Our composites customers still lay carbon tow by hand on long panel moulds, and they can't keep up. I want a six-axis fibre placement robot on a 12.2 m floor track: 750 kg at the wrist, head and spools included, with a head that lays 16 tows of 6.35 mm side by side, warms and presses them, and cuts each one when told. We'd build about ten a year.

The track gets a strip of flat concrete 13.5 m by 2.1 m, and the slab takes 14 t for the whole machine. I need at least 9 m of travel, and the wrist has to get 3.2 m out from the arm's turning axis. It should lay at 0.75 m/s, put a course within 0.5 mm of where it was programmed, and press with up to 1,400 N. At the end of a course the head turns half round in 1.2 s, and it has to go on turning the same way all day without stopping to unwind. Tow comes on card cores, 76.2 mm bore, 279 mm long and up to 216 mm across when full. The head comes off for threading and goes through a 1.6 m hatch.

The hall has 400 V three-phase and air at 8 bar, and the carbon dust there conducts, so look after the electrics. If power or air fails, the arm must hold and no tow may run out. Stops and brakes go to ISO 10218-1, category 3. We're a heavy fabrication and machine shop with a foundry next door: our mills take nothing longer than 3 m, and for ten a year we can't make dies or moulds.

# The design

**What the rails feel**

The long reach decides most of this machine, so I start there. With 750 kg on a straight arm, my mass estimate gives about 67 kNm at the shoulder. The shoulder stands 600 mm ahead of the turning axis, and some 30 kN hangs from it, so the carriage sees 67 + 30 × 0.6 = 85 kNm. About 7 t moves along the track.

With the arm out sideways, rails 1,360 mm apart carry 34 ± 62 kN each, so one rail is pulled upward by 28 kN. Flanged wheels would lift off. I use profiled roller guides, size 55, three blocks a side. With the arm pointing along the track, the end blocks 1,040 mm apart take about 52 kN each. Turned 27° from there it puts 57 kN on one corner block, and that is the load I order them for. A gantry would avoid the overturning, but it needs a second runway beyond the mould, and I have one strip.

For the drive, a 10 m ball screw of 70 mm would whip at about 84 rpm, or 56 mm/s with a 40 mm lead. A rack has no such limit. Two 30 Nm servos with 10:1 gearboxes turn two pinions, preloaded against each other to take out the play. They give 2 × 30 × 10 × 0.85 / 0.0477 m = 10.7 kN, where 7 t at 1 m/s² asks 7 kN.

The mills stop at 3 m, so the bed comes in five sections of 2,440 mm. Each has two hollow beams, 300 × 350 × 12 mm, on three sleepers, which are levelled on jack screws, anchored and grouted. Solid beams would spend the slab's 14 t. The rail seats are milled after welding, and rails and racks bridge the joints. The carriage is welded too: a 40 mm sled, a 15 mm drum and a 50 mm deck. It is stress-relieved before the last 3 mm comes off the seats, because welding would otherwise pull the guides out of line.

**Holding up the arm**

Column, link arm, arm housing, extension, fork and swing housing are ductile iron, sand-cast. Patterns suit ten a year, and these hollow shapes with seats on several sides would be a great deal of welding. Seats are milled with 3 mm of stock.

Two 50 Nm servos on a 2.5:1 spur stage and a 150:1 cycloidal reducer give the shoulder 2 × 50 × 375 × 0.85 = 31.9 kNm, less than half of the 67. Doubling the drive would put more mass on the column. A counterweight for 40 kNm on a 0.7 m lever would weigh 5.8 t and break the floor limit. So a hydropneumatic cylinder pulls on a crank behind the hub. At 184 bar on a 100 mm bore with a 50 mm rod it pulls 108 kN, and with the link level the lever is 372 mm: 40 kNm. The motors then hold 27 kNm. Their worst pose is the upright link with the forearm turned back, where the cylinder adds to the load: about 31 kNm.

The elbow has the same motors and ratio. It holds about 27.5 kNm: payload 18, wrist 8, housing 1.5. The forearm roll and wrist bend have one 30 Nm motor each, through 302:1, for 7.7 and 7.5 kNm. The bend is asked 7.36 kN × 0.84 m = 6.2 kNm, plus about 0.4 for the steering unit. The roll reducer's bearings take 18 kNm of tilt. The payload asks 7.36 kN × 1.75 m = 12.9 and the wrist about 4, so 17 in all.

Each reducer drives its casting by friction under M20 screws. At the shoulder, 24 screws × 200 kN × 0.15 × 0.16 m hold 115 kNm against a peak of 77.

The 0.5 mm target rules out measuring at the motors. One arcminute of lost motion at the turning axis moves the roller by 0.29 mrad × 3.6 m = 1.0 mm, even with the head hanging straight down. Each rotary axis therefore has a scale tape on its output side, read from the neighbouring link.

**A head that never unwinds**

A conduit across the last axis would have to unwind, so power, signals and air cross it through slip rings and a rotary union inside a hollow sprocket. The motor stands 360 mm to one side and drives by toothed belt, which leaves the middle free. I take the head with part-used spools as 450 kg at a radius of 0.45 m, or 91 kg m². Half a turn in 1.2 s asks 8.7 rad/s², so 800 Nm, and a top speed of 300°/s. The drive gives 800 Nm rated, 1,200 peak, and 360°/s. Full spools add about 150 kg at 0.6 m, or 54 kg m², and then even the peak torque takes 1.23 s. A tool changer with ball locks lets the head come off, and the locks stay shut without air.

A creel on the arm would save weight at the wrist, but the endless axis would twist the tows together. The spools ride on the head. Sixteen stand on a radius of 595 mm, in four groups at steps of 21°, which is 216.9 mm apart for full spools of 216. That is tight, but a larger ring costs inertia.

**Sixteen tows into one band**

Cylinders strong enough to cut don't fit side by side at 6.35 mm. I split the tows into odd and even, on two trays that meet in a V at the roller. Lanes on a tray are then 12.7 mm apart, and the cutters stand in two rows, so that 22 mm bores are 25.4 mm apart. At 10 bar a piston gives 380 N, less 36 N for its spring. Supply air is too low for that with any margin, so a 2:1 booster on the carriage feeds the cutters.

Springs shut the clamps with 72 N against at most 13 N of tow tension, so the tows stay put without air if friction on the two faces adds up to 0.18, which is to be tested. A 63 mm cylinder presses the whole feed unit down, 1,559 N at 5 bar. Quartz lamps warm the work ahead of the roller.

Frames, trays and modules are milled from aluminium plate, rollers and pistons are turned, and the rim and the chutes are laser-cut and bent. None of these needs a die or a mould. Motors, reducers, guides, racks, chains, slip rings and the changer are bought.

**Cables, building and service**

Two energy chains lie in the bed's trough. From the carriage the harness rises through the turning axis in a 90 mm tube, enters the link through the right shoulder trunnion and arches over the elbow. A sprung saddle on the forearm moves 310 mm and pays out 620 mm for the roll. That conduit limits the roll to ±180° and the wrist bend to ±90°.

The bed goes down first, then the carriage, base and column. Link and counterbalance are lowered between the cheeks before reducer and trunnion go in from the sides. Then come the elbow, wrist and steering unit. The head is built on its own stand. In service, spools slip off after one screw, and each cutter module lifts off its tray to bare the lanes and blades.

**Against the brief**

- 750 kg: missed in hard braking, otherwise to be tested. By calculation the drives and reducers hold it at rest, but the margins are thin at the shoulder with the forearm turned back, 31 of 31.9 kNm, and in the roll reducer's bearings, 17 of 18, and both rest on estimated masses. Hard braking at full payload and the castings need tests too. When a downward move is braked at 0.6 m/s², the roll reducer already reaches its 18 kNm, so it needs stronger bearings, sized for a hard stop. The shoulder has barely 0.9 kNm left for their weight and that of a stronger steering drive, so its load must be worked out again with both.
- Sixteen tows and the given cores: sixteen lanes and spindles take cores of 76.2 × 279 mm, so met with part-used spools. Full ones have 0.9 mm between them, so each may run out by 0.4 mm at most. That must be measured, and if they run out further the ring has to grow.
- Warming and cutting: not shown yet. The lamps give 4.5 kW and each cutter 344 N after its spring. The heat needed at 0.75 m/s must be worked out, and the force to cut a tow measured.
- Track: 12.2 m of bed, 12.26 m over the end plates and 1.84 m wide. At the front end of travel the carriage's front box overhangs, which makes 12.4 m. The strip is 13.5 m by 2.1 m: met.
- Travel 10.03 m for 9 m, reach 3.60 m for 3.2 m: met.
- 0.75 m/s: met. The track is set for 1 m/s and the tow feed reaches 0.87.
- 0.5 mm: to be tested. The track has no scale of its own and relies on rack and resolvers, so I expect the largest error there. It needs a scale along the bed, read from the carriage.
- 1,400 N: met by the cylinder's 1,559 N. The unit's own weight must be trimmed out as the head tilts, which is to be tested.
- Half turn in 1.2 s: narrowly missed with full spools, at 1.23 s. For full ones the steering drive needs a peak of 145 × 8.73 = 1,266 Nm, plus friction, its own rotor's share and room for a heavier head than I assume. With part-used ones it is to be tested, since it rests on my inertia figure.
- Turning on without unwinding: met by the slip rings and the air union.
- 1.6 m hatch: 1.41 m over the rim's corners. Met.
- 400 V and 8 bar: met. The booster makes the higher pressure that the cutters need.
- 14 t: 12.7 t by estimate, or 13 t with the full 750 kg on, to be weighed.
- Failure of power or air: the motors have spring-applied brakes, to be tested under full load, as is the clamps' grip on the tows. The feed unit can sink up to 30 mm to its stop. It could crush a hand, so the compaction cylinder needs a spring-applied rod lock.
- Dust: the main cabinet has a gasket and sealed cable entries. The two smaller boxes have plain doors, and the head's electrics sit under a lid that is open in the middle, so this is only partly met. Both boxes need gaskets and sealed entries, and the head's electrics a sealed, cooled housing.
- Category 3: each axis has a two-channel brake module with feedback. To be validated. The stop is missed at the head: a single contactor cuts its lamps and feed, and if it sticks they stay live. It needs a second one in series, with both read back.
- Mills and tooling: the longest milled pieces are the 2,440 mm bed sections, under 3 m, and the castings need only patterns and core boxes. Met.

One more weak spot: the track buffers take 3.2 kJ a pair. At 0.75 m/s the carriage brings 2.0 kJ, but the drives' peak push of 32 kN would use up the other 1.2 in under 40 mm, so it must be capped until the buffers are changed. At 1 m/s the carriage would bring 3.5. The machine must be weighed before that speed is released. Its buffers must take 3.5 kJ a pair plus the drives' push; longer ones cost spare travel.

**Not yet fit to swing 750 kg**

None of these changes is in the model that follows. Roll bearings, rod lock, dust seals, buffers, track scale, second contactor and steering drive all hold up its release.

design.py (build123d, millimetres) builds the pieces and their assembly, and ends with product, the parts list, where each made piece names the folder of its shop programs. Its other words: bodies: what moves as one, the first standing still; joins: how the copies of a body hold; joints: a tree, each at 0 in the pose drawn; stops: copies that meet at the end of a range; loops: pins that close a linkage; couples: gears, screws, belts and cables; springs: their two ends; cables: drawn only; order: each copy with the way it comes from, and how far; show: about six seconds of the product at work; stands: false if it is held, hung or bolted down; mounted: what a wall, door or bench holds; digs: goes into the ground; yearly: how many are made in a year; spec: the ratings, loads, sizes and flows of such a product; drives: what moves each axis; tools: tool points with their payload; tolerances: datums, sizes and fits that matter, by piece. Part 1 of 9:

FILE: design.py
"""Six-axis 750 kg fibre placement robot with a 16-tow head, on a 12.2 m floor track."""

import math
from bisect import bisect
from collections import defaultdict
from functools import cache
from itertools import accumulate
from typing import NamedTuple

from build123d import *


# ---------------------------------------------------------------- kinds of size

CLEARANCE = {3: 3.4, 4: 4.5, 5: 5.5, 6: 6.6, 8: 9, 10: 11, 12: 13.5, 14: 15.5, 16: 17.5, 20: 22, 24: 26}  # ISO 273
PITCH = {3: 0.5, 4: 0.7, 5: 0.8, 6: 1, 8: 1.25, 10: 1.5, 12: 1.75, 14: 2, 16: 2, 20: 2.5, 24: 3, 36: 3, 45: 1.5}
KEYS = {15: (5, 5, 3), 30: (8, 7, 4), 32: (10, 8, 5), 40: (12, 8, 5), 50: (14, 9, 4), 130: (20, 12, 7.5)}  # DIN 6885: width, height, depth in the shaft
LEAD_IN = 0.5
PLAY = 0.06  # comes off every running shaft
TIGHT = 0.07  # interference of a turned hub; hubs are warmed to go on
GROUND_TIGHT = {15: 0.02, 30: 0.03, 32: 0.04, 40: 0.04, 50: 0.04, 130: 0.09}  # of a ground one, by its shaft
CLINCH = {5: (6.4, 8.7, 2), 6: (8.7, 11, 4), 8: (10.5, 12.7, 5.5)}  # self-clinching nuts: hole, body, height
SPACER_STUD = {3: 3, 6: 8}
BUSH_WALL, BUSH_LENGTH = 3, 18  # rubber cable bushes
RING_GRIP = 0.01  # on a shaft under a bearing
RING_SLIDE, RING_FLOAT = 0.04, 1.5  # the support bearings of A2 and A5 slide on their trunnions, and stand clear of the shoulder


def spigot(d):
    """A pilot that slides into a milled seat of d."""
    return d - (0.15 if d <= 150 else 0.2 if d <= 250 else 0.3)


def polar(radius, angle):
    return radius * math.cos(math.radians(angle)), radius * math.sin(math.radians(angle))


def ring(radius, count):
    """A bolt circle that straddles both axes."""
    return tuple(polar(radius, (k + 0.5) * 360 / count) for k in range(count))


def cross(radius):
    return tuple(polar(radius, angle) for angle in range(0, 360, 90))


def grid(xs, ys):
    return tuple((x, y) for x in xs for y in ys)


def both(size):
    return -size, size


def shifted(points, x, y):
    return tuple((u + x, v + y) for u, v in points)


def facing(way, level, u=0, v=0):
    """The plane that looks along way at that level; u and v are its origin's other two coordinates, in the order x, y, z."""
    sign = 1 if way[0] == "+" else -1
    origin, x_dir, z_dir = {"X": ((level, u, v), (0, 1, 0), (sign, 0, 0)), "Y": ((u, level, v), (1, 0, 0), (0, sign, 0)), "Z": ((u, v, level), (1, 0, 0), (0, 0, sign))}[way[1]]
    return Plane(origin, x_dir, z_dir)


class Bolts(NamedTuple):
    """A set of screws: thread, length, the thickness that they clamp, and their pattern. Cap screws are class 12.9; all screws and studs go in with thread locker."""
    d: int
    length: int
    grip: float
    points: tuple = ((0, 0),)
    kind: str = "Screw"

    @property
    def depth(self):
        return math.ceil(self.length - self.grip + 2 * PITCH[self.d])


class Reducer(NamedTuple):
    """Catalogue sizes of a cycloidal reducer; z runs from its back face to its output."""
    flange_d: int
    flange_t: int
    body_d: int
    ring_d: int
    carrier_d: int
    length: int
    back_t: int
    stub_d: int
    bore: int
    ratio: int
    case_bolts: Bolts
    carrier_bolts: Bolts
    flange_z: int = 0

    @property
    def dowels(self):
        return (polar(self.carrier_d / 2 - CARRIER_DOWEL[0], 45),)


class Damper(NamedTuple):
    """A steel crush damper, which is replaced after a blow."""
    d: int
    length: int
    kilonewtons: int
    stroke: int


class Seat(NamedTuple):
    """A ring that is milled into a casting: its floor lies on plane, and it is cleared to depth above it."""
    plane: Plane
    inner_d: float
    outer_d: float
    depth: float


class Fold(NamedTuple):
    """Bent sheet of one section: the corners (x, y[, inside radius]) of its middle line, its thickness, and its length along z."""
    corners: tuple
    t: float
    length: float


class Turned(NamedTuple):
    """A turned shape along z, from start: steps (diameter, up to z) outside and inside, grooves (root diameter, z, width),
    and cones (bore, mouth diameter, length) that lead a seal into a bore from its far end."""
    start: float
    outside: tuple
    inside: tuple = ()
    chamfer: float = LEAD_IN
    grooves: tuple = ()
    cones: tuple = ()


class Clamps(NamedTuple):
    """Holes for the screws that hold a casting on the mill; sunk where the cutter passes over their heads."""
    plane: Plane
    points: tuple
    depth: float
    sunk: bool = False

    @property
    def places(self):
        return [self.plane.from_local_coords(point) for point in self.points]


def relief(d, shoulder, way, pitch=0):
    """The groove that ends a thread at its shoulder; way: the side that the thread lies on."""
    pitch = pitch or PITCH[d]
    return d - 1.5 * pitch, shoulder + way * pitch, 2 * pitch


class Toothing(NamedTuple):
    """A belt's pitch, how far its cords lie over a pulley's rim, and the pulley's groove: depth, bottom radius, tip radius."""
    pitch: int
    cord: float
    depth: float
    bottom: float
    tip: float


class Pulley(NamedTuple):
    form: Toothing
    teeth: int
    width: int

    @property
    def d(self):
        return round(self.teeth * self.form.pitch / math.pi - 2 * self.form.cord, 1)


class Coil(NamedTuple):
    """A compression spring: outside diameter, wire, free length, length as fitted, and newtons a millimetre."""
    d: float
    wire: float
    free: float
    fitted: float
    rate: float


class Case(NamedTuple):
    """A sheet enclosure: x across, y up, z from its back to its door."""
    w: int
    h: int
    depth: int


# ---------------------------------------------------------------- axes

SEAT_Z = 900
SHOULDER_X, SHOULDER_Z = 600, 1100
LINK_LENGTH = 1400
FOREARM_LENGTH, FOREARM_RISE = 1600, 65
CHANGER_X = 540
ROLLER_DROP = 927
POSE = {"A1": 15, "A2": 40, "A3": -28, "A4": 30, "A5": 69, "A6": -20}  # 0: link upright, forearm level, wrist straight
LIMITS = {"A1": (-150, 150), "A2": (-40, 107.5), "A3": (-200, 55), "A4": (-180, 180), "A5": (-90, 90)}
TRAVEL = (-3200, 6830)

# ---------------------------------------------------------------- track

SHEET = 3
SECTION, SECTIONS, BED_START = 2440, 5, -4590
SECTION_X = [BED_START + SECTION * (k + 0.5) for k in range(SECTIONS)]
BED_END = BED_START + SECTION * SECTIONS
# The bed is levelled on two jack screws a sleeper, whose pads are bedded in grout; then it is anchored, and the gap is poured full
SLEEPER, SLEEPER_X, GROUT_T = (200, 1760, 20), (-900, 0, 900), 10
SLEEPER_TOP, JACK_PAD, JACK_PAD_TOP = GROUT_T + SLEEPER[2], (56, 0, 6), 8
LEVEL_SCREWS = Bolts(20, 40, 0, grid([0], both(803)), "Bolt")
ANCHORS = Bolts(20, SLEEPER_TOP, SLEEPER[2], grid([0], both(850)), "Anchor")
BEAM_W, BEAM_H, BEAM_WALL, BEAM_R, BEAM_Y = 300, 350, 12, 30, 620
BEAM_TOP = SLEEPER_TOP + BEAM_H
BEAM_SIDE = BEAM_Y + BEAM_W / 2
PAD_W, PAD_T, PAD_Y = 140, 24, 648
PAD_TOP = BEAM_TOP + PAD_T
RAIL_W, RAIL_H, RAIL_PITCH, RAIL_Y = 53, 48, 120, 680  # size 55 roller guide
RAIL_BOLTS = Bolts(14, 45, 28, grid([RAIL_PITCH * (k - 9.5) for k in range(20)], [0]))
BLOCK, BLOCK_X, GUIDE_H = (200, 140, 60), (-520, 0, 520), 70
RACK_PITCH, RACK_H, RACK_BACK, RACK_Y, RACK_PINION_TEETH = 10, 40, 37, 573, 30
RACK_MODULE = RACK_PITCH / math.pi
RACK_BOLTS = Bolts(10, 45, 29, grid([SECTION * (k - 3.5) / 8 for k in range(8)], [22]))
# Rails and racks bridge the bed's joints and butt in the middle of a pad, against the two sides of its rib
JOINT_X, PAD_RIB = [x + SECTION / 2 for x in SECTION_X[:-1]], (RACK_Y + RACK_BACK, RAIL_Y - RAIL_W / 2, 5)
END_RAIL_BOLTS, END_RACK_BOLTS = (bolts._replace(points=shifted([p for p in bolts.points if p[0] > 0], -SECTION / 4, 0)) for bolts in (RAIL_BOLTS, RACK_BOLTS))
# A cam at each end of the travel, in the rack holes of the pad that has no rack: the rear one's edge is the track's datum
CAM, CAM_X, CAM_Y = (365, 30, 35), [BED_START + k * SECTION / 8 for k in (1, 35)], -RACK_Y - RACK_BOLTS.points[0][1]
CAM_BOLTS = Bolts(10, 40, 24, grid(both(SECTION / 16), [0]))
SPLICE, SPLICE_Z, SPLICE_DOWELS = (180, 70, 15), 313, grid((-72, -20, 20, 72), [0])
SPLICE_BOLTS = Bolts(12, 30, SPLICE[2], grid(both(45), both(17)))
SKIRT = Fold(((BEAM_SIDE + SHEET / 2, 272), (BEAM_SIDE + SHEET / 2, 225), (920, 190), (920, 8)), SHEET, SECTION - 4)
SKIRT_BOLTS, SKIRT_BOLT_Z = Bolts(8, 16, SHEET, grid((-1050, 0, 1050), [0]), "Button screw"), 254
TROUGH_FLOOR, TROUGH_HALF, TROUGH_EDGE = 203, 290, 545
TROUGH_SIDE = ((TROUGH_HALF, TROUGH_FLOOR - SHEET / 2), (TROUGH_HALF, BEAM_TOP + SHEET / 2), (TROUGH_EDGE, BEAM_TOP + SHEET / 2))
TROUGH = Fold((*((-y, z) for y, z in TROUGH_SIDE[::-1]), *TROUGH_SIDE), SHEET, SECTION - 4)
TROUGH_BOLTS = Bolts(8, 16, SHEET, grid(both(800), both(522)), "Button screw")
END_PLATE = (BEAM_W + 20, 585, 30)
BUFFER_D, BUFFER_LENGTH, BUFFER_Z = 125, 125, 537

# ---------------------------------------------------------------- carriage

# The welded carriage is stress-relieved; only then are the six block seats and the deck's face milled, to this depth
WELD_STOCK, BLOCK_SEAT = 3, (220, 160, 12)
SLED_Z, SLED_T, SLED_GAP = PAD_TOP + GUIDE_H, 40 - WELD_STOCK, GUIDE_H - WELD_STOCK
SLED_UNDER, SLED_TOP = PAD_TOP + SLED_GAP, SLED_Z + SLED_T
SLED_SIDE, SLED_WINDOW_D = ((745, 420), (650, 550), (650, 770), (-650, 770), (-750, 720), (-1260, 720)), 1100
STRIKER = (30, 130, 90)  # with the sled's edge it meets the whole face of a buffer
BLOCK_BOLTS = Bolts(14, 55, SLED_T, grid(both(47.5), both(58)))
DECK_D, DECK_T, DECK_WINDOW_D = 1460, 50 - WELD_STOCK, 1000
DECK_Z = SEAT_Z - DECK_T
DRUM_D, PLATE = 1440, 15
CABLE_PORT_D, DRUM_PORT_Z = 96, 680  # cable ways, front and rear
GUSSET_FOOT, GUSSET_ANGLES = 120, (40, 140, 220, 320)
DRIVE_X, DRIVE_Y = (-820, -1110), RACK_Y - RACK_MODULE * RACK_PINION_TEETH / 2
TRACK_GEARBOX_H, TRACK_RATIO = 140, 10  # the drives end level with the deck
FELT_TEETH, FELT_X = 18, sum(DRIVE_X) / 2 - RACK_PITCH / 2  # the felt pinion that greases the rack
FELT_Y, FELT_W, GREASE_PORT = RACK_Y - RACK_MODULE * FELT_TEETH / 2, RACK_H - 6, (-1190, 425)
FELT_AXLE = Turned(1 - SLED_GAP, ((20, 3.9 - SLED_GAP), (12, 4.1 + FELT_W - SLED_GAP), (24, 0), (12, 16)))
SWITCH_D, SWITCH_LENGTH, SWITCH_X, SWITCH_GAP, SWITCH_NUT = 18, 100, -915, 4, (24, 4)
CABINET, CABINET_X, CABINET_Z = Case(760, 760, 300), -830, 1220
FRONT_BOX, FRONT_BOX_AT = Case(600, 380, 210), (740, -130, 720)
ARM_BOX = Case(370, 110, 110)
CASE_LIP, SMALL_PORT_D, ARM_BOX_PORT_X = 30, 56, 120
SHELF_Z, SHELF_LEG_Y = CABINET_Z - CABINET.h / 2 - PLATE, 300
CABINET_BOLTS = Bolts(8, 16, SHEET, grid(both(340), both(80)))
# The cabinet is dust-tight: each cable is gripped and sealed in a hole of its own in an entry plate, and the ribbed door presses a foam gasket on a lip all round
ENTRY_PLATES = {"Power entry plate": (-125, 0), "Harness entry plate": (0, 0), "Signal entry plate": (125, 0)}
CABINET_PORTS, CABINET_PORT_D, ENTRY_PLATE, ENTRY_SPREAD = tuple(ENTRY_PLATES.values()), 106, (120, 120, 14), 1.2
ENTRY_BOLTS = Bolts(5, 25, ENTRY_PLATE[2] + SHEET, grid(both(50), both(50)))
DOOR_GASKET, DOOR_SPACER, DOOR_RIB, DOOR_RIB_AT = (22, 6), (12, 6.4, 4), (660, 30), 335  # the spacers stop the door when the gasket is squeezed by a third
DOOR_Z, CABINET_LIP = CABINET.depth - SHEET + DOOR_SPACER[2], (CABINET.w - 2 * CASE_LIP, CASE_LIP - SHEET)
SHELF_EDGE = facing("-Y", -(CABINET.depth - SHEET) / 2, 0, PLATE / 2)
CHAIN_COVER, CHAIN_COVER_BOLTS = Fold(((6.5, SHEET / 2), (-24, SHEET / 2), (-60, 250)), SHEET, 520), Bolts(5, 12, SHEET, grid((-220, 0, 220), [0]), "Button screw")
FRONT_BOX_BOLTS = Bolts(8, 16, SHEET, grid(both(230), (-150, 100)))
FRONT_BOX_PORT = (-FRONT_BOX_AT[1], DRUM_PORT_Z - FRONT_BOX_AT[2])
DEVICE_FOOT = 4
DEVICES = {"Circuit breaker": (108, 85, 75), "Power supply": (130, 125, 125), "Safety relay": (45, 100, 115), "Brake module": (45, 90, 115), "Terminal strip": (480, 60, 50), "Encoder interface": (150, 50, 110),
           "Head contactor": (55, 85, 95), "Fuse block": (110, 90, 70), "Air unit": (180, 80, 170),
           "Rack greaser": (90, 90, 160), "Head controller": (220, 100, 75), "Air regulator": (110, 60, 100), "Valve island": (150, 70, 60), "Heater terminal": (60, 50, 26)}
CABINET_DEVICES = {"Circuit breaker": (-240, 20), "Power supply": (-200, 180), "Safety relay": (20, 180), "Head contactor": (-60, 20), "Fuse block": (200, 20), "Terminal strip": (0, -150)}
BRAKE_MODULES = grid(range(-270, 271, 90), [297])  # the track's, and those of A1 to A6
CABINET_FITTINGS = (*CABINET_DEVICES.items(), *(("Brake module", at) for at in BRAKE_MODULES))
INTERFACE_AT = grid([-120], (-80, 0, 80))
STOP_BUTTON_Y, PORT_X = 130, CABINET_X - (CABINET.depth - SHEET) / 2
EARTH_STUD = Turned(0, ((8, 1.5), (6, 4), (12, 11), (6, 16)), chamfer=0.3)
EARTH_BOLT, EARTH_LUG_X = Bolts(5, 10, 2, kind="Button screw"), 14
BOARD, BOARD_STAND = (120, 70, 1.6), 10
BOARD_BOLTS = Bolts(3, 6, BOARD[2], grid(both(54), both(29)))
BOARD_SUPPLY, BOARD_DATA, BOARD_INPUTS, BOARD_PLUG_H = (-51, 12), (30, 24), grid((-33, -11, 11, 33), [-24]), 7
FRONT_BOARD_AT = (110, 110)
CHAIN_W, CHAIN_H, CHAIN_Y, CHAIN_R, CHAIN_RUNG = 240, 60, 125, 220, 200
CHAIN_FIXED_X, CHAIN_END_X, SUPPLY_X = 2800, -1130, 4700
CHAIN_BEND_X = CHAIN_END_X + TRAVEL[0] // 2 - 5  # the bend goes half as far as the carriage, and stays in the trough
CHAIN_BOLTS = Bolts(8, 16, 6, grid([40], both(110)))
# Power: ten motors on 4 x 6 mm2 and A6 on 4 x 2.5, each with its brake pair, and the mains on 7 x 4. Signal: air hose, eleven feedback cables, bus, brake control and stop circuit.
LOOMS = {"Power": (16, 16, 16, 16, 20, 16, 16, 14, 16, 16, 16, 16), "Signal": (20, *[10] * 11, 8, 14, 12)}
SLED_EARTH_AT = (PORT_X + 24, CHAIN_Y)

# ---------------------------------------------------------------- motors and gearing

MOTOR_FLANGE, MOTOR_FLANGE_T, MOTOR_PILOT, MOTOR_SHAFT, MOTOR_SHAFT_LENGTH = 190, 18, 130, 32, 90
MOTOR_BODY, BRAKE_LENGTH, RESOLVER_LENGTH = {"Motor": 290, "Short motor": 170}, 55, 35
MOTOR_PLUGS, MOTOR_PLUG_Y = {"power": (40, 35), "resolver": (28, -28)}, 125  # diameter, and z from the stator's back
MOTOR_BOLTS = Bolts(12, 35, MOTOR_FLANGE_T, ring(107.5, 4))
GEARBOX_BOLTS = Bolts(12, 40, MOTOR_FLANGE_T, cross(107.5))
MODULE, BACKLASH, PINION_TEETH, WHEEL_TEETH, TURN_WHEEL_TEETH = 3, 0.15, 20, 50, 90
PINION_FACE, PINION_LENGTH, PINION_HUB, WHEEL_FACE = 32, 70, 50, 30
STUB, COLLAR = 45, 11  # a reducer's input shaft, and the collar that its wheel stands on
MOUNT_H, MOUNT_ROOM = 100, 80
MOUNT_RELIEF, SHAFT_END_ROOM = (48, 1.5), 2  # the wrist shaft is located by the outer ring of its bearing alone, and floats in the bevel gearbox
DOWEL_D, DOWEL_LENGTH = 10, 24
DOWEL_ROOM, DOWEL_POSITION = 0.05, 0.05  # in blind holes, which can't be reamed with their partners; the true position of a carrier's
# Each carrier is centred by its pilot and clocked by one dowel; its screws pull 200 kN on hardened washers in spot faces. Friction alone holds 122, 115, 72, 26 and 19 kNm from A1 to A5.
CARRIER_DOWEL, CARRIER_WASHER, SPOT_FACE_D = (16, 28), (34, 21, 3), 36.5
# The reducers of A3 and A5 have no room to grow outward, so they have wide discs and reach far into their housings. None is rated over 90 Nm a kilogram.
TURN_REDUCER = Reducer(860, 40, 740, 670, 600, 180, 30, 130, 100, 65, Bolts(20, 70, 40, ring(400, 16)), Bolts(20, 70, 43, ring(255, 16)))
SHOULDER_REDUCER = Reducer(630, 40, 540, 480, 430, 240, 30, 30, 0, 150, Bolts(20, 70, 40, ring(293, 20)), Bolts(20, 70, 41, ring(160, 24)))
ELBOW_REDUCER = Reducer(520, 35, 450, 410, 360, 320, 20, 30, 0, 150, Bolts(16, 60, 35, ring(245, 16)), Bolts(20, 70, 38, ring(150, 16)), flange_z=150)
FOREARM_REDUCER = Reducer(380, 25, 330, 296, 236, 200, 12, 50, 38, 121, Bolts(12, 40, 25, ring(177, 16)), Bolts(20, 55, 28, ring(74, 12)))
WRIST_REDUCER = Reducer(310, 25, 260, 234, 204, 245, 12, 50, 0, 121, Bolts(12, 40, 25, ring(143, 16)), Bolts(20, 55, 28, ring(62, 10)))
# The spur stages run in oil. Mounts and motors are bedded in flange sealant, and each shaft that leaves a gear room has a lip seal: shaft, seat, width.
OIL_SEALS = {"A1": (96, 110, 8), "A3": (32, 47, 7), "A4": (55, 72, 8), "A5": (30, 38, 4)}
OIL_PORT_Y, OIL_PORT_LEVELS, OIL_PORT_WAY, SEAL_LIP = 45, (16, 65), (12.5, 75), 0.3  # a drain in one end of each mount, a filler in the other
BEARINGS = {"61802": (15, 24, 5), "6002": (15, 32, 9), "6006": (30, 55, 13), "6010": (50, 80, 16), "61932": (160, 220, 28), "61872": (360, 440, 38)}
SLEEVE_LENGTH, KEY_LENGTH, SHAFT_END_BOLT = 66, 25, Bolts(10, 20, 4, kind="Button screw")

# ---------------------------------------------------------------- castings

STOCK, PILOT = 3, 6  # machining allowance; depth of a pilot recess
CORE_STEP = 15  # degrees between the sides of a large core
CLAMP_HOLE, CLAMP_SINK = 7, (23, 8)
TAPE_W, TAPE_T, READER_TOP = 12, 1, 22
READER_BRACKET, READER_SHIM = (50, 68, 6), (50, 28, 4)  # the shim is ground to suit its cast pad, until the head rides 1 over its tape
READER_SEAT = READER_TOP - READER_SHIM[2]
READER_BOLTS = Bolts(4, 12, READER_BRACKET[2], grid(both(15), [0]))
READER_PAD_BOLTS = Bolts(6, 20, READER_BRACKET[2] + READER_SHIM[2], grid(both(14), [44]))
HOLDER_STUD, HOLDER_H, CONDUIT_D = Bolts(12, 16, 0), 75, 70

BASE_D, BASE_FOOT, BASE_H, BASE_NECK_D = 1380, 45, 385, 956
BASE_BOLTS = Bolts(24, 80, BASE_FOOT, ring(650, 12), "Bolt")
BASE_DOWEL, BASE_DOWELS = (20, 60), grid([0], both(650))
DIAMOND_HEAD = (19.9, 4, 30)  # the second pin only clocks the base: its head, the width of its two lands, and the angle of its flats
TURN_Z = 400  # the A1 reducer's back face
BASE_DECK = TURN_Z - TURN_REDUCER.length
POST_X, POST_CAP, POST_STUD = 590, 60, Bolts(36, 45, 0)
STOP_PIN = Turned(-POST_STUD.length, ((POST_STUD.d, 0), (100, 100)), chamfer=2, grooves=(relief(POST_STUD.d, 0, -1),))

# rows: x, y0, y1, z0, z1, fullness, widest line
COLUMN_ROWS = (
    (-840, -245, 245, 860, 1072, (5, 4.5), 975), (-640, -280, 280, 725, 1056, (5, 3.5), 910), (-540, -308, 308, 580, 1050, (4.8, 2.9), 840),
    (-450, -340, 340, 410, 1048, (4.5, 2.6), 750), (-300, -392, 392, 200, 1065, (4, 2.5), 580), (-150, -446, 446, 120, 1105, (3.5, 2.5), 480),
    (0, -468, 468, 100, 1165, (3.5, 2.5), 455), (150, -448, 448, 120, 1250, (3.5, 2.5), 490), (300, -410, 410, 220, 1345, (4.5, 2.5), 660),
    (450, -380, 380, 400, 1425, (6, 2.5), 900), (600, -362, 362, 550, 1452, (6, 2.8), 1040), (730, -355, 355, 690, 1415, (6, 3.2), 1085), (870, -335, 335, 885, 1300, (6, 3.6), 1090))
COLUMN_TAIL_CUT = ((-900, 700), (-690, 700), (-815, 905, 120), (-815, 1040, 70), (-690, 1090), (-900, 1090))
COLUMN_WALL, COLUMN_FOOT, COLUMN_FLOOR, COLUMN_OPENING_D = 22, 425, 450, 690
COLUMN_FLATS = (("-Z", 1443), ("-Y", 466), ("+Y", -466))  # it stands on these on the mill
COLUMN_GAP, COLUMN_GAP_Z = ((-900, 140), (150, 242), (1000, 242)), 690
COLUMN_WINDOWS = (((-130, 765, 40), (285, 850, 40), (205, 1125, 40), (-50, 945, 120)), ((-700, 865, 14), (-365, 765, 14), (-360, 865, 14)))
CHEEK_D, CHEEK_Y, LEFT_RIM_Y, LEFT_SEAT_Y, RIGHT_SEAT_Y, RIGHT_RIM_Y = 700, 215, 400, 300, -366, -386
SCALE_RING_BORE, SCALE_RING_T, SCALE_RING_BOLTS = 616, 20, Bolts(8, 25, 11, ring(327, 8))  # the A2 tape's seat, set true to the trunnion's bore
TRUNNION_D, TRUNNION_PILOT, TRUNNION_T = 490, 416, 24
TRUNNION_BOLTS = Bolts(12, 30, 10, ring(223, 8))
TAIL_X, TAIL_Z, TAIL_Y = -735, 975, 275
# Under the cylinder a bridge ties the tail's two sides together, and a lug on it carries the inner end of each pin boss; corners from the tail pin
TAIL_BRIDGE = ((-66, -80, 5), (90, -80, 5), (90, -118, 5), (-45, -118, 5))
TAIL_LUG = ((-48, -12), (48, -12), (58, -80, 20), (80, -80), (80, -100), (-52, -100))
STOP_LUG_Y, STOP_LUG_Z, STOP_LUG_H, STOP_DAMPER_X = 100, 462, 60, -538
LIFT_THREAD, DRUM_RIB_ANGLE = Bolts(16, 40, 0), 50
LIFT_BOSSES = (facing("-Y", -406, 363, 882), Plane(Pos(SHOULDER_X, 362, SHOULDER_Z) * Rot(0, 25, 0) * Pos(0, 0, CHEEK_D / 2 + 6)))
LAMP_SEAT, LAMP_H, LAMP_BOLTS = facing("+Z", 1076, -745, -195), 190, Bolts(5, 12, DEVICE_FOOT, grid(both(26), [0]))

HUB_D, HUB_Y, LINK_WALL = 680, 210, 20
LINK_ROWS = (
    (0, -196, 196, -300, 300, 5, 0), (230, -200, 200, -285, 285, 5, 0), (380, -210, 170, -250, 250, 4.5, 0), (520, -295, 80, -222, 222, 4, 0),
    (700, -390, -60, -198, 198, 3.5, 0), (900, -445, -180, -186, 186, 3.5, 0), (1100, -465, -240, -200, 200, 3.5, 0), (1250, -468, -250, -236, 236, 4, 0), (1664, -465, -250, -264, 264, 4, 0))
LINK_END, LINK_PLANE = 264, Plane((0, 0, 0), (0, 0, 1), (-1, 0, 0))
HUB_WEB_Y = LEFT_SEAT_Y + SHOULDER_REDUCER.flange_t - SHOULDER_REDUCER.length
HUB_POCKET = (288, -110, 70, 12, 184)  # room for the piston rod: floor radius, from y, to y, from and to an angle
CRANK, LUG_Y, LUG_R = 400, (35, 76), 60
LINK_HEAD_D, LINK_HEAD_Y, LINK_FACE_Y = 510, -243, -462
LINK_INLET, LINK_OUTLET = (0, 465, 130), (-55, 760, 120)  # x, z, width
LINK_PAD_Z, LINK_RIB = 130, (18, -450)
LINK_BOSSES = ((40, facing("-Y", LINK_FACE_Y, 150, 1140)), (30, facing("-Y", -219, -40, 385)))

ARM_ROWS = ((-283, -160, 160, -150, 280, 6, 65), (-170, -184, 184, -198, 288, 4, 65), (0, -200, 200, -235, 290, 3, 65), (250, -204, 204, -205, 285, 2.5, 65), (480, -210, 210, -152, 278, 2, 65), (620, -210, 210, -145, 275, 2, 65))
ARM_WALL, ARM_BACK_X, ARM_SEAT_X, ARM_NOSE_X, ARM_NOSE_D = 18, -280, 600, 655, 430
ELBOW_D, ELBOW_RIM_Y, ELBOW_SEAT_Y, ELBOW_PAD_Y = 550, -235, -185, 235
ELBOW_BACK_Y, ELBOW_ROOM = ELBOW_SEAT_Y + ELBOW_REDUCER.flange_z, ELBOW_REDUCER.body_d / 2 + 4
ELBOW_WEB_Y = ELBOW_BACK_Y - ELBOW_REDUCER.length
ARM_PAD_X, ARM_PAD_Z = (-190, 330), 300
# The drives watch each axis' safe limits and brake it short of them. Should that fail, half a degree further a crush damper on a lug of the moving link meets a post on the other.
# They take 14, 7.5 and 4 kJ
DAMPERS = {"A1": Damper(56, 140, 140, 100), "A2": Damper(56, 45, 300, 25), "A3": Damper(46, 45, 160, 25)}
STOP_POST_D, STOP_POST_SPREAD, STOP_POST_FILLET, STOP_LUG_T, OVERRUN = 64, 3, 8, 100, 0.5  # a post's round ends lie so many degrees from its middle
END_STOPS = {"A2": (377, 200, 170), "A3": (345, 180, -187)}  # the post's radius and its angle from upright, and the dampers' y
LINK_POST_Y, LINK_POST_RIB = (-221, -172), (150, 24)  # a rib inside the link ties the A3 post to the far wall

EXTENSION_BACK, EXTENSION_FRONT, EXTENSION_D = -940, -540, (410, 352)  # from the wrist centre
EXTENSION_WEB = ARM_SEAT_X + FOREARM_REDUCER.length - FOREARM_LENGTH
FORK_ROWS = ((-530, -172, 172, -172, 172, 2, 0), (-430, -185, 185, -170, 170, 2.3, 0), (-300, -208, 208, -164, 164, 3, 0), (-150, -215, 215, -155, 155, 4, 0), (150, -215, 215, -150, 150, 4, 0))
FORK_WALL, FORK_GAP, FORK_THROAT, FORK_PILOT = 16, 140, -195, 280
FORK_BOLTS = Bolts(16, 50, 28, ring(110, 12))
FORK_SLOT = (24, 70, 10, facing("-Y", -120, -412, -55))
FORK_SEAT_Y, FORK_COVER_Y, FORK_TRUNNION_Y = 175, 250, -185
BEVEL_X, BEVEL_D, BEVEL_FLANGE_D, BEVEL_BORE_Z = -336, 150, 190, 30
BEVEL_BOLTS = Bolts(8, 35, WRIST_REDUCER.flange_t, ring(85, 4))
BELT_CASE_R, BELT_CASE_RIM, COVER_H, COVER_WALL = (175, 117), 18, 30, 6
COVER_RIM, COVER_POCKET_D = 8, 26
COVER_BOLTS = Bolts(6, 20, 10, (*(polar(BELT_CASE_R[0] - BELT_CASE_RIM / 2, a) for a in (-90, -30, 30, 90)), *shifted([polar(BELT_CASE_R[1] - BELT_CASE_RIM / 2, a) for a in (105, 180, 255)], BEVEL_X, 0)))
HTD_8M, HTD_14M, GROOVE_FLARE, BELT_T = Toothing(8, 0.69, 3.6, 2.7, 0.8), Toothing(14, 1.4, 6.3, 4.75, 1.6), 10, 4  # ISO 13050, type H
PULLEY_W, SPROCKET_W, BELT_MARGIN = 34, 44, 2
# The roller bends the 968 belt 35 in. It swings about its screw, 5 off centre, which gives or takes 2 of belt
TENSIONER_D, TENSIONER_AT, TENSIONER_BOLT = 80, (-200, 54), Bolts(10, 90, 75, ((5, 0),))
WRIST_PULLEY, SMALL_SPROCKET, LARGE_SPROCKET = Pulley(HTD_8M, 36, PULLEY_W), Pulley(HTD_14M, 28, SPROCKET_W), Pulley(HTD_14M, 52, SPROCKET_W)
WRIST_PILOT = 172
WRIST_TRUNNION = Turned(-78 - RING_FLOAT, ((BEARINGS["61932"][0] - RING_SLIDE, RING_FLOAT - 50), (spigot(WRIST_PILOT), 0), (240, 20), (180, 32)), chamfer=1)
WRIST_TRUNNION_BOLTS = Bolts(10, 40, 20, ring(102, 8))
SWING_R, SWING_Y, SWING_COLLAR_D, SWING_FACE_X, SWING_FLANGE_D, NECK_PILOT = 182, 135, 300, 230, 268, 190
SCREW_PLUG, SWING_PLUGS = Bolts(20, 14, 0), [facing(way, z, -16, -66) for way, z in (("+Z", 176), ("-Z", -176))]

# ---------------------------------------------------------------- counterbalance, along x from its tail pin

EYE_R, EYE_T, EYE_REACH, EYE_BORE, PIN_D = 55, 60, 85, 60, 50
EYE_THREAD, PISTON_THREAD = 45, 36
BARREL_D, BARREL_BORE, BARREL_START, BARREL_END, GLAND_THREAD, GLAND_PITCH = 120, 100, 115, 845, 108, 2
ROD_D, ROD_LENGTH, PIN_SHANK, PIN_BORE = 50, 684, PIN_D - PLAY / 2, PIN_D + 0.02
SEAL_CORD, SEAL_GROOVE, BACK_UP_W = 4, (7, 3.3), 1.7  # O-ring cord; groove width and depth below the bore; the back-up ring on its dry side
# Both seals pass clear of the thread's crests and enter their bores by cones of 15 degrees; the piston's passes the oil port in the wider mouth
MOUTH_BORE, MOUTH_Z, THREAD_Z, GLAND_FACE = BARREL_BORE + 2, BARREL_END - 70, BARREL_END - 28, BARREL_END + 8
SEAL_CONES = ((BARREL_BORE, MOUTH_BORE, 3.7), (MOUTH_BORE, MOUTH_BORE + 3, 5.6))
SEAL_ROOT_D, GLAND_SEAL_Z, SPANNER_HOLES = MOUTH_BORE - 2 * SEAL_GROOVE[1], BARREL_END - 42, (8.2, 8, cross(44))
# The piston runs on two guide bands, with an ISO 7425-1 seal between them; an O-ring on a plain land of the rod seals its thread
PISTON_LENGTH, PISTON_GROOVE, BAND_GROOVES = 46, (89, -23, 4.2), [(95, z, 9.7) for z in (-37, -9)]
ROD_LAND, ROD_CORD, ROD_GROOVE, WIPER_W = (40, -14), 3, (35.2, -7, 4), 7
CYLINDER_CAP = Turned(EYE_REACH - 40, ((EYE_THREAD, EYE_REACH), (BARREL_D, BARREL_START), (BARREL_BORE - 0.3, BARREL_START + 5)), chamfer=1, grooves=(relief(EYE_THREAD, EYE_REACH, -1),))
BARREL = Turned(BARREL_START, ((BARREL_D, BARREL_END),), ((BARREL_BORE, MOUTH_Z), (MOUTH_BORE, THREAD_Z), (GLAND_THREAD, BARREL_END)), cones=SEAL_CONES)
GLAND = Turned(BARREL_END - 49, ((MOUTH_BORE - 0.1, THREAD_Z + 4), (GLAND_THREAD, BARREL_END), (BARREL_D, GLAND_FACE)),
               ((ROD_D + 10, BARREL_END - 39), (ROD_D + 0.1, GLAND_FACE - WIPER_W), (ROD_D + 10, GLAND_FACE)),
               grooves=((SEAL_ROOT_D, GLAND_SEAL_Z, SEAL_GROOVE[0]), relief(GLAND_THREAD, BARREL_END, -1, GLAND_PITCH)))
ROD = Turned(-PISTON_LENGTH, ((PISTON_THREAD, ROD_LAND[1]), (ROD_LAND[0] - PLAY, 0), (ROD_D, ROD_LENGTH), (EYE_THREAD, ROD_LENGTH + 40)), chamfer=1,
             grooves=(relief(PISTON_THREAD, ROD_LAND[1], -1), ROD_GROOVE, relief(EYE_THREAD, ROD_LENGTH, 1)))
PISTON = Turned(-PISTON_LENGTH, ((BARREL_BORE - 0.5, 0),), ((PISTON_THREAD, ROD_LAND[1] - 1), (ROD_LAND[0], 0)), 1, (PISTON_GROOVE, *BAND_GROOVES))
PISTON_SPANNER_HOLES = cross(36)  # a pin spanner draws the piston onto the rod's shoulder with 1400 Nm
MANIFOLD_X, MANIFOLD_T, MANIFOLD_SIDE = 752, 60, ((58, 40), (110, 95), (110, 170))
ACCUMULATOR_D, ACCUMULATOR_LENGTH, ACCUMULATOR_AT, ACCUMULATOR_STUD = 140, 560, grid(both(75), [135]), Bolts(24, 24, 0)
CRADLE_X, CRADLE_R, CRADLE_SLEEVE = 300, 88, (149, ACCUMULATOR_D - 3, 40)  # the rubber sleeves are stretched on
OIL_WAY_D, BREATHER = 9, Bolts(8, 8, 0, ((41, 0),))
PORT_STUD = Bolts(16, 12, 0)
GAUGE, SAFETY_VALVE = (Turned(-PORT_STUD.length, ((PORT_STUD.d, 0), (24, 14), head)) for head in ((63, 42), (32, 55)))
PIN_CAP, PIN_BOLT = Turned(0, ((76, 10),), ((CLEARANCE[12], 10),)), Bolts(12, 30, 10)
SHIM_PACK = (72, PIN_D + 0.2, 4.8)  # picked to suit the cast lugs, so that both eyes lie in line

# ---------------------------------------------------------------- cable housing on the forearm

HOUSING_Z, HOUSING_H, HOUSING_PORT = 400, 110, (115, 120, 40, facing("+Z", 0, 440, -45))
HOUSING_WALL = Fold(((520, 150), (-450, 330, 190), (-450, -115, 190), (520, -115)), SHEET, HOUSING_H)
HOUSING_OUTLINE = ((530, 157, 10), (-459, 341, 199), (-459, -124, 199), (530, -124, 10))
HOUSING_BRACKET_T = 6
HOUSING_BRACKET = Fold(((-125, 3), (-62, 3), (-62, 97), (62, 97), (62, 3), (125, 3)), HOUSING_BRACKET_T, 60)
BRACKET_BOLTS = Bolts(10, 20, HOUSING_BRACKET_T, grid([0], both(105)))
HOUSING_BOLTS = Bolts(6, 10, SHEET, grid(ARM_PAD_X, both(22)))
HOUSING_LID_BOLTS = Bolts(6, 12, SHEET, ((-430, 105), (380, 45), (515, 0)), "Button screw")
# A sprung saddle draws the conduit's loop back into the housing, over its rail; its stroke pays out 620
RETRACTOR_AT, RETRACTOR_TRAVEL, RETRACTOR_BLOCK, RETRACTOR_ROD_Z, SADDLE_R = (-290, 56), 310, 80, 22, 95
RETRACTOR_SPRING = (26, 21, 480)  # 56 coils, 590 long when free: 60 to 230 N
RETRACTOR_SEAT_X = -RETRACTOR_BLOCK / 2 - RETRACTOR_SPRING[2]
RETRACTOR_BOLTS = Bolts(6, 16, 8, grid((RETRACTOR_SEAT_X - 28, RETRACTOR_BLOCK / 2 + 28), [0]))
ARM_BOX_AT = (70, 110, HOUSING_Z - ARM_BOX.h / 2)
ARM_BOX_BOLTS = Bolts(6, 12, SHEET, grid(both(130), [0]), "Button screw")

# ---------------------------------------------------------------- steering unit (A6): z along the axis, x toward its motor

STEER_X, STEER_OFFSET = 300, 360
STEER_H, STEER_FLOOR, STEER_PLATE_T, STEER_POCKET_R = 110, 18, 24, (136, 74)
STEER_SIDE = ((450, 55, 10), (405, 100, 10), (70, 162, 10), (-95, 162, 10), (-162, 95, 10))
STEER_PLATE_BOLTS = Bolts(10, 45, STEER_PLATE_T, tuple((x, y * side) for x, y in ((425, 62), (190, 122), (60, 148), (-118, 112)) for side in (-1, 1)))
NECK = Turned(SWING_FACE_X - STEER_X - 5, ((spigot(NECK_PILOT), SWING_FACE_X - STEER_X), (SWING_FLANGE_D, 0), (spigot(NECK_PILOT), 5)), ((170, 5),))
NECK_BOLTS, NECK_PORT_D = Bolts(12, 110, STEER_X - SWING_FACE_X + STEER_FLOOR, ring(122, 8)), 44
RING_BEARING = (160, 228, 295, 35)  # crossed roller ring RU228: bore, race, outside, width
# Dowels centre the plate on the housing, a recess the roller ring in the plate, and a spigot the sprocket in the ring
STEER_TOP, STEER_DOWELS, RING_RECESS = STEER_H + STEER_PLATE_T, grid([125], both(135)), 4
RING_Z = STEER_TOP - RING_RECESS
RING_BOLTS = Bolts(10, 40, 24, ring(135, 12))
CHANGER_D, CHANGER_BOSS, TOOL_PLATE_T = 260, (110, 30), 50
CHANGER_Z = CHANGER_X - STEER_X
CHANGER_PIN, CHANGER_PIN_R, CONTACT_T = (16, 22), 115, 12  # two pins clock the halves, and the contacts close the boss
CHANGER_BOLTS = Bolts(10, 110, 90, ring(92, 12))
SPROCKET_Z, SPROCKET_HUB_D, UNION_D, SLIP_RING_D = 38, 210, 120, 80
STEER_SHAFT_D, STEER_COLLAR_D, SPROCKET_FLANGE_D = 40, 55, 134
UNION_FOOT, UNION_FLANGE_D, UNION_BOLTS = STEER_FLOOR - 2, 170, Bolts(6, 25, 14, ring(74, 4))
UNION_SEAL_Z, AIR_WAYS, AIR_WAY_D = (89, 106, 123), ((1, 97.5), (-1, 114.5)), 5.5  # each air way: its side and its level
# The 7 bar line also feeds the reflector's cooling and the take-up motors: its hose is 12 x 9 up to the union, and 10 x 7.5 in the head
MAIN_HOSE_D, HEAD_HOSE_D, SUPPLY_WAY_D, AIR_GROOVE_W = 12, 10, 6.8, 7
UNION_WAY_R, SPROCKET_WAY_R, UNION_ROOT_D = 49, 70, 112.5
# The changer's spigot ends short of the sprocket's, so that the screws clamp the roller ring; an O-ring in a recess takes each air way across the gap
SPIGOT_GAP, PORT_RING, PORT_RECESS = 0.3, (7, 2.5), (12.2, 1.6)
UNION = Turned(UNION_FOOT, ((UNION_FLANGE_D - 0.1, UNION_FOOT + UNION_BOLTS.grip), (UNION_D - 0.4, RING_Z - 1)), ((SLIP_RING_D, RING_Z - 1),),
               grooves=(*((UNION_ROOT_D, z, 3.2) for z in UNION_SEAL_Z), *((UNION_D - 5, z, AIR_GROOVE_W) for _, z in AIR_WAYS)))
UNION_FITTING, MAIN_FITTING = Turned(-12, ((12, 0), (16, 12)), ((6, 12),)), Turned(-12, ((12, 0), (19, 20)), ((8, 20),))
STEER_GEARBOX, STEER_MOTOR, STEER_PILOT = (130, 110), (126, 250), 80
STEER_FLANGE, STEER_WASHER = (96, 206, 14), (20, 10.5, 2)
STEER_GEARBOX_BOLTS = Bolts(10, 35, STEER_FLANGE[2] + STEER_WASHER[2], grid(both(30), both(90)))
# The gearbox slides on the slots of its flange: a jack screw pushes it outward to tension the belt, and it is locked from outside
BELT_SLACK, BELT_TAKE_UP, JACK_BLOCK, JACK_X = 6, 3, (30, 84, 30), 260
JACK_SCREW, JACK_BLOCK_BOLTS = Bolts(12, 70, 0, kind="Bolt"), Bolts(12, 45, JACK_BLOCK[2], grid([0], both(26)))
STEER_TAPE_Z, READER_POST = 186, (20, 80, 62)
POST_READER_BOLTS = READER_BOLTS._replace(length=25, grip=READER_POST[0])
READER_POST_BOLTS = Bolts(6, 80, READER_POST[2], grid([CHANGER_D / 2 + READER_TOP + READER_POST[0] / 2], both(30)))

# ---------------------------------------------------------------- head: z up to the changer face, y along the roller

HEAD_PLATE_Z, HEAD_PLATE_T, HEAD_FLAT, HEAD_FACETS, RIM_H, LID_HOLE_D = -150, 20, 677, 12, 195, 400
HEAD_HUB = Turned(HEAD_PLATE_Z + HEAD_PLATE_T, ((CHANGER_D, -TOOL_PLATE_T),), ((184, -TOOL_PLATE_T),))
HUB_BOLTS, HUB_PORT_D = Bolts(12, 130, 112, ring(105, 8)), 34
RIM_CORNER = (HEAD_FLAT + SHEET / 2) / math.cos(math.pi / HEAD_FACETS)
RIM = Fold(((1, -HEAD_FLAT - SHEET / 2), *(polar(RIM_CORNER, a) for a in range(-75, 90, 360 // HEAD_FACETS)), (1, HEAD_FLAT + SHEET / 2)), SHEET, RIM_H)
RIM_BOLT, RIM_BOLT_ANGLES = Bolts(6, 16, SHEET, kind="Button screw"), (-60, 0, 60)
LID_CLAMP_BOLT, LID_CLAMP_ANGLES, LID_CLAMP_DROP = Bolts(5, 16, 11, kind="Button screw"), (-60, 0, 60), 30
RIM_SLOT, RIM_SLOT_ANGLES = (80, 10), (-30, 30)
LID_BOLTS = Bolts(6, 12, SHEET, ((30, 290), (30, -290), (25, 650), (25, -650), (650, 0)), "Button screw")
LANES = [(half + side * angle, side) for half in (0, 180) for side in (-1, 1) for angle in (14, 35, 56, 77)]  # angle of each spool, and its side
SPOOL_R, TAKE_UP_R, DANCER_R, DANCER_LAG = 595, 395, 515, 10
TAKE_UP_LAG = 3  # the neighbour's tow passes a full reel
SPOOL_BORE, SPOOL_CORE, SPOOL_LENGTH, SPOOL_D = 76.2, 82.6, 279, 125  # on the 3 x 11 inch card core; part used, there is room for full ones of 216
SPINDLE_NOSE, SPINDLE_STUD, SPINDLE_DROP = 44, Bolts(16, 32, 0), 20
SPINDLE_BOLTS = Bolts(6, 20, 8, grid([0], both(48)))
SPOOL_TOP = -SPINDLE_DROP - 15
CHUCK = Turned(SPOOL_TOP - SPOOL_LENGTH + 2, ((SPOOL_BORE - 0.6, SPOOL_TOP), (88, -SPINDLE_DROP)), chamfer=1)  # shorter than the core, so that the cap clamps it
SPOOL_CAP, SPOOL_CAP_BOLT = Turned(0, ((84, 8),), ((CLEARANCE[8], 8),), 1), Bolts(8, 25, 8)
CHUCK_DOGS, DOG_HOLE_D = Bolts(5, 10, 0, ring(19, 4)), 9  # their heads stand in holes of the cap, which turns with the chuck and can't undo its screw
# A knob clamps each reel on its arbor. The reel comes off by hand, and the film slides off its plain end; the flange lies 8 beyond the spool's winding.
REEL_D, REEL_BORE, REEL_TOP, REEL_FLANGE_Z, REEL_SEAT_Z, REEL_END = 64, 30, -30, -306, -312, -330
TAKE_UP = Turned(REEL_END, ((108, REEL_FLANGE_Z), (REEL_D, REEL_TOP)), ((84, REEL_SEAT_Z), (REEL_BORE, REEL_TOP)), chamfer=1)
TAKE_UP_ARBOR = Turned(REEL_SEAT_Z + 2, ((REEL_BORE - 0.4, REEL_TOP), (50, -SPINDLE_DROP)), chamfer=1)
REEL_KNOB, REEL_KNOB_STUD = (50, 16), Bolts(8, 20, 2)
SLIDE_SPAN, SLIDE_H, SLIDE_BLOCK, SLIDE_ROD_Z, DANCER_TRAVEL = (-150, 50), 36, 40, 16, 50
SPRING_D, SPRING_WIRE, SPRING_LENGTH = 16, 1.2, 106  # 140 long when free: 10 to 25 N
SLIDE_BOLTS = Bolts(5, 16, 6, grid((-143, 42), [0]))
# The tow wraps the dancer by 175 degrees, so the spring stands for 5 to 13 N of tension, and the travel stores 100 of tow.
DANCER_D, DANCER_END, DANCER_STUD = 30, -268, 10
DANCER = Turned(DANCER_END, ((DANCER_D, -2),), ((BEARINGS["61802"][1], DANCER_END + BEARINGS["61802"][2]), (22, -2 - BEARINGS["61802"][2]), (BEARINGS["61802"][1], -2)), 0.3)
DANCER_PIN = Turned(DANCER_END, ((BEARINGS["61802"][0] + RING_GRIP, 0), (DANCER_STUD, 12)), grooves=(relief(DANCER_STUD, 0, 1),))
DANCER_CAP, DANCER_CAP_BOLT = Turned(0, ((17.5, 1), (44, 10)), ((CLEARANCE[6], 10),), 0.3), Bolts(6, 20, 10, kind="Button screw")
# Each tow has a flanged pulley, level with the middle of its spool, that faces its dancer and turns it down over its own lane
REDIRECT_D, REDIRECT_FLANGE_D, REDIRECT_W, REDIRECT_PIN_D, TOW_GROOVE_W = 30, 36, 9, 5, 7
REDIRECT_FORK, REDIRECT_HANG, REDIRECT_PLATE_T = (11, 13, 34), 150, 6
REDIRECT_FAN, REDIRECT_STAGGER = 1.1, (-2, 5, 9, 10, 10, 9, 5, -2)  # room for the forks; no tow runs more than 2.5 degrees off its groove
REDIRECT_PLATE_SIDE = ((204, 25, 10), (150, 80, 10), (90, 80, 10))
REDIRECT_BOLT, REDIRECT_PLATE_BOLTS = Bolts(5, 16, REDIRECT_PLATE_T), Bolts(6, 16, REDIRECT_PLATE_T, ((102, -60), (102, 60), (193, 0)), "Button screw")
POST_FOOT, POST_FOOT_BOLTS = (110, 150, 15), Bolts(10, 35, 15, grid(both(38), both(55)))
STAND_POST, STAND_POST_Y = Turned(-400, ((30, -340), (50, -POST_FOOT[2]), (16, HEAD_PLATE_T)), chamfer=1.5, grooves=(relief(16, -POST_FOOT[2], 1),)), 585
HEAD_DEVICES = {"Head controller": (0, 250), "Air regulator": (0, -230)}
HEAD_BOARD_AT, HEAD_EARTH_AT, HEAD_PORTS = (230, 130), (170, 240), grid([-100], both(160))

PRESS_BODY, PRESS_STROKE, YOKE_Z, YOKE_T = (110, 190, 260), 15, -465, 25
PRESS_BOLTS = Bolts(10, 35, 16, grid(both(35), both(150)))
FRAME_Y, FRAME_T = 100, 12
FRAME_OUTLINE = ((-195, -430, 20), (-195, -500, 20), (-54, -908, 14), (-22, -908, 14), (156, -834, 12), (140, -800, 12), (115, -790, 20), (195, -500, 20), (195, -430, 20))  # clear of a ramp of 25 degrees
FRAME_WINDOW = ((20, -490, 12), (100, -490, 12), (75, -570, 12), (20, -570, 12))
YOKE_BOLTS = Bolts(8, 25, FRAME_T, grid(both(35), [YOKE_Z + YOKE_T / 2]))
VALVE_AT = (-80, -530)
TOW_W, TOW_TILT, TOW_ORIGIN_Z = 6.35, 18, -850
LANE_Y = [TOW_W * (2 * k - 7.5) for k in range(8)]
PINCH_X = 200  # up the tow from the point of the V
PISTON_ROWS = {"cut": (108, 138), "pinch": (PINCH_X,), "clamp": (276, 298)}  # cylinders that are wider than a lane stand staggered in two rows
PISTON_AT = {job: [(rows[lane % len(rows)], y) for lane, y in enumerate(LANE_Y)] for job, rows in PISTON_ROWS.items()}
FEED_D, FEED_CORE_D, FEED_MODULE, FEED_TEETH, FEED_FACE, FEED_JOURNAL = 40, 32, 2, 54, 20, 15
TRAY_SPAN, TRAY_T, LANE_W, LANE_DEPTH, TRAY_WINDOW = (-5, 360), 10, 6.6, 1, (42, 124)
ANVIL, SHEAR_BAR = (12, 116, 4.6), (12, 128, 4.6)  # hardened inserts under the clamps and beside the blades; a shear bar is turned over for each of its four edges
SHEAR_BAR_BOLTS, SHEAR_BOLT_ROOM = Bolts(3, 10, SHEAR_BAR[2], grid([0], both(58))), (7, 3)
MODULE_SPAN, MODULE_W, MODULE_T, MODULE_LID_W, MODULE_LID_T, GASKET_T = (80, 320), 2 * FRAME_Y - 2, 40, 170, 12, 1
MODULE_LID_Z = MODULE_T + 0.8 * GASKET_T  # the gasket is squeezed by a fifth
# The trays stay between the frames. Each module lifts off its dowels with its chute, and lays the lanes open
TRAY_BOLTS = Bolts(5, 25, FRAME_T, grid((60, 290), [-TRAY_T / 2]))
MODULE_LID_BOLTS = Bolts(5, 20, MODULE_LID_T, (*grid((90, 160, 240, 310), both(62)), *grid((90, 160), [0])))
MODULE_BOLTS = Bolts(5, 50, MODULE_T, grid((140, 305), both(91)))
MODULE_DOWEL, MODULE_DOWEL_RISE, MODULE_DOWELS = (6, 14), 5, ((110, 91), (260, -91))
CHUTE_T, CHUTE_W, CHUTE_GAP, CHUTE_END, SCOOP_WRAP = 1.5, 130, 0.2, -12, 22
CHUTE_BOLTS = Bolts(5, 10, CHUTE_T, grid(both(45), [0]), "Button screw")
CYLINDERS = {"cut": (22.02, 13, 14.02, 3), "pinch": (10.02, 18, 7.02, 0), "clamp": (16.02, 10, 7.02, 0)}  # the bore and its floor, the stem's bore and its floor
PISTON_LIFT, CUT_STROKE = 2, 4
PISTON_STROKE = PISTON_LIFT + LANE_DEPTH
(CUTTER_D, CUTTER_STEM_D), (PINCH_D, PINCH_STEM_D), (CLAMP_D, CLAMP_STEM_D) = ((round(d - PLAY, 2), round(stem_d - PLAY, 2)) for d, _, stem_d, _ in CYLINDERS.values())
LID_FITTING, CLAMP_WAY_D, CLAMP_WAY_Z, VENT_D = Turned(-5, ((5, 0), (9, 14)), ((2.5, 14),), 0.3), 3.3, 12.5, 2.5
LID_PORTS, GASKET_PORTS = {"cut": LID_FITTING.outside[0][0], "pinch": LID_FITTING.outside[0][0], "clamp": VENT_D}, {"cut": 15, "pinch": 7, "clamp": 15}
# Springs lift the cutters and the pinch rollers, and shut the clamps: without air each clamp holds its tow with 72 N, against 13 N of pull.
PISTON_SPRINGS = {"Cutter spring": Coil(21, 1.4, 30, 17, 2.1), "Return spring": Coil(9.5, 0.9, 20, 14, 2.1), "Clamp spring": Coil(14, 1.6, 25, 14.8, 10)}
PISTON_SEALS = {"Cutter seal": (19.5, 1.5), "Piston seal": (7.5, 1.5), "Clamp seal": (13.5, 1.5), "Stem seal": (5.4, 1)}  # O-rings: bore and cord
CLAMP_TOP = MODULE_LID_Z - PISTON_LIFT
TOW_PISTON = Turned(0, ((CLAMP_STEM_D, 16), (CLAMP_D, CLAMP_TOP - PISTON_SPRINGS["Clamp spring"].fitted), (10, CLAMP_TOP)), chamfer=0.3,
                    grooves=((PISTON_SEALS["Stem seal"][0], 4.5, 1.4), (PISTON_SEALS["Clamp seal"][0], 20, 2)))
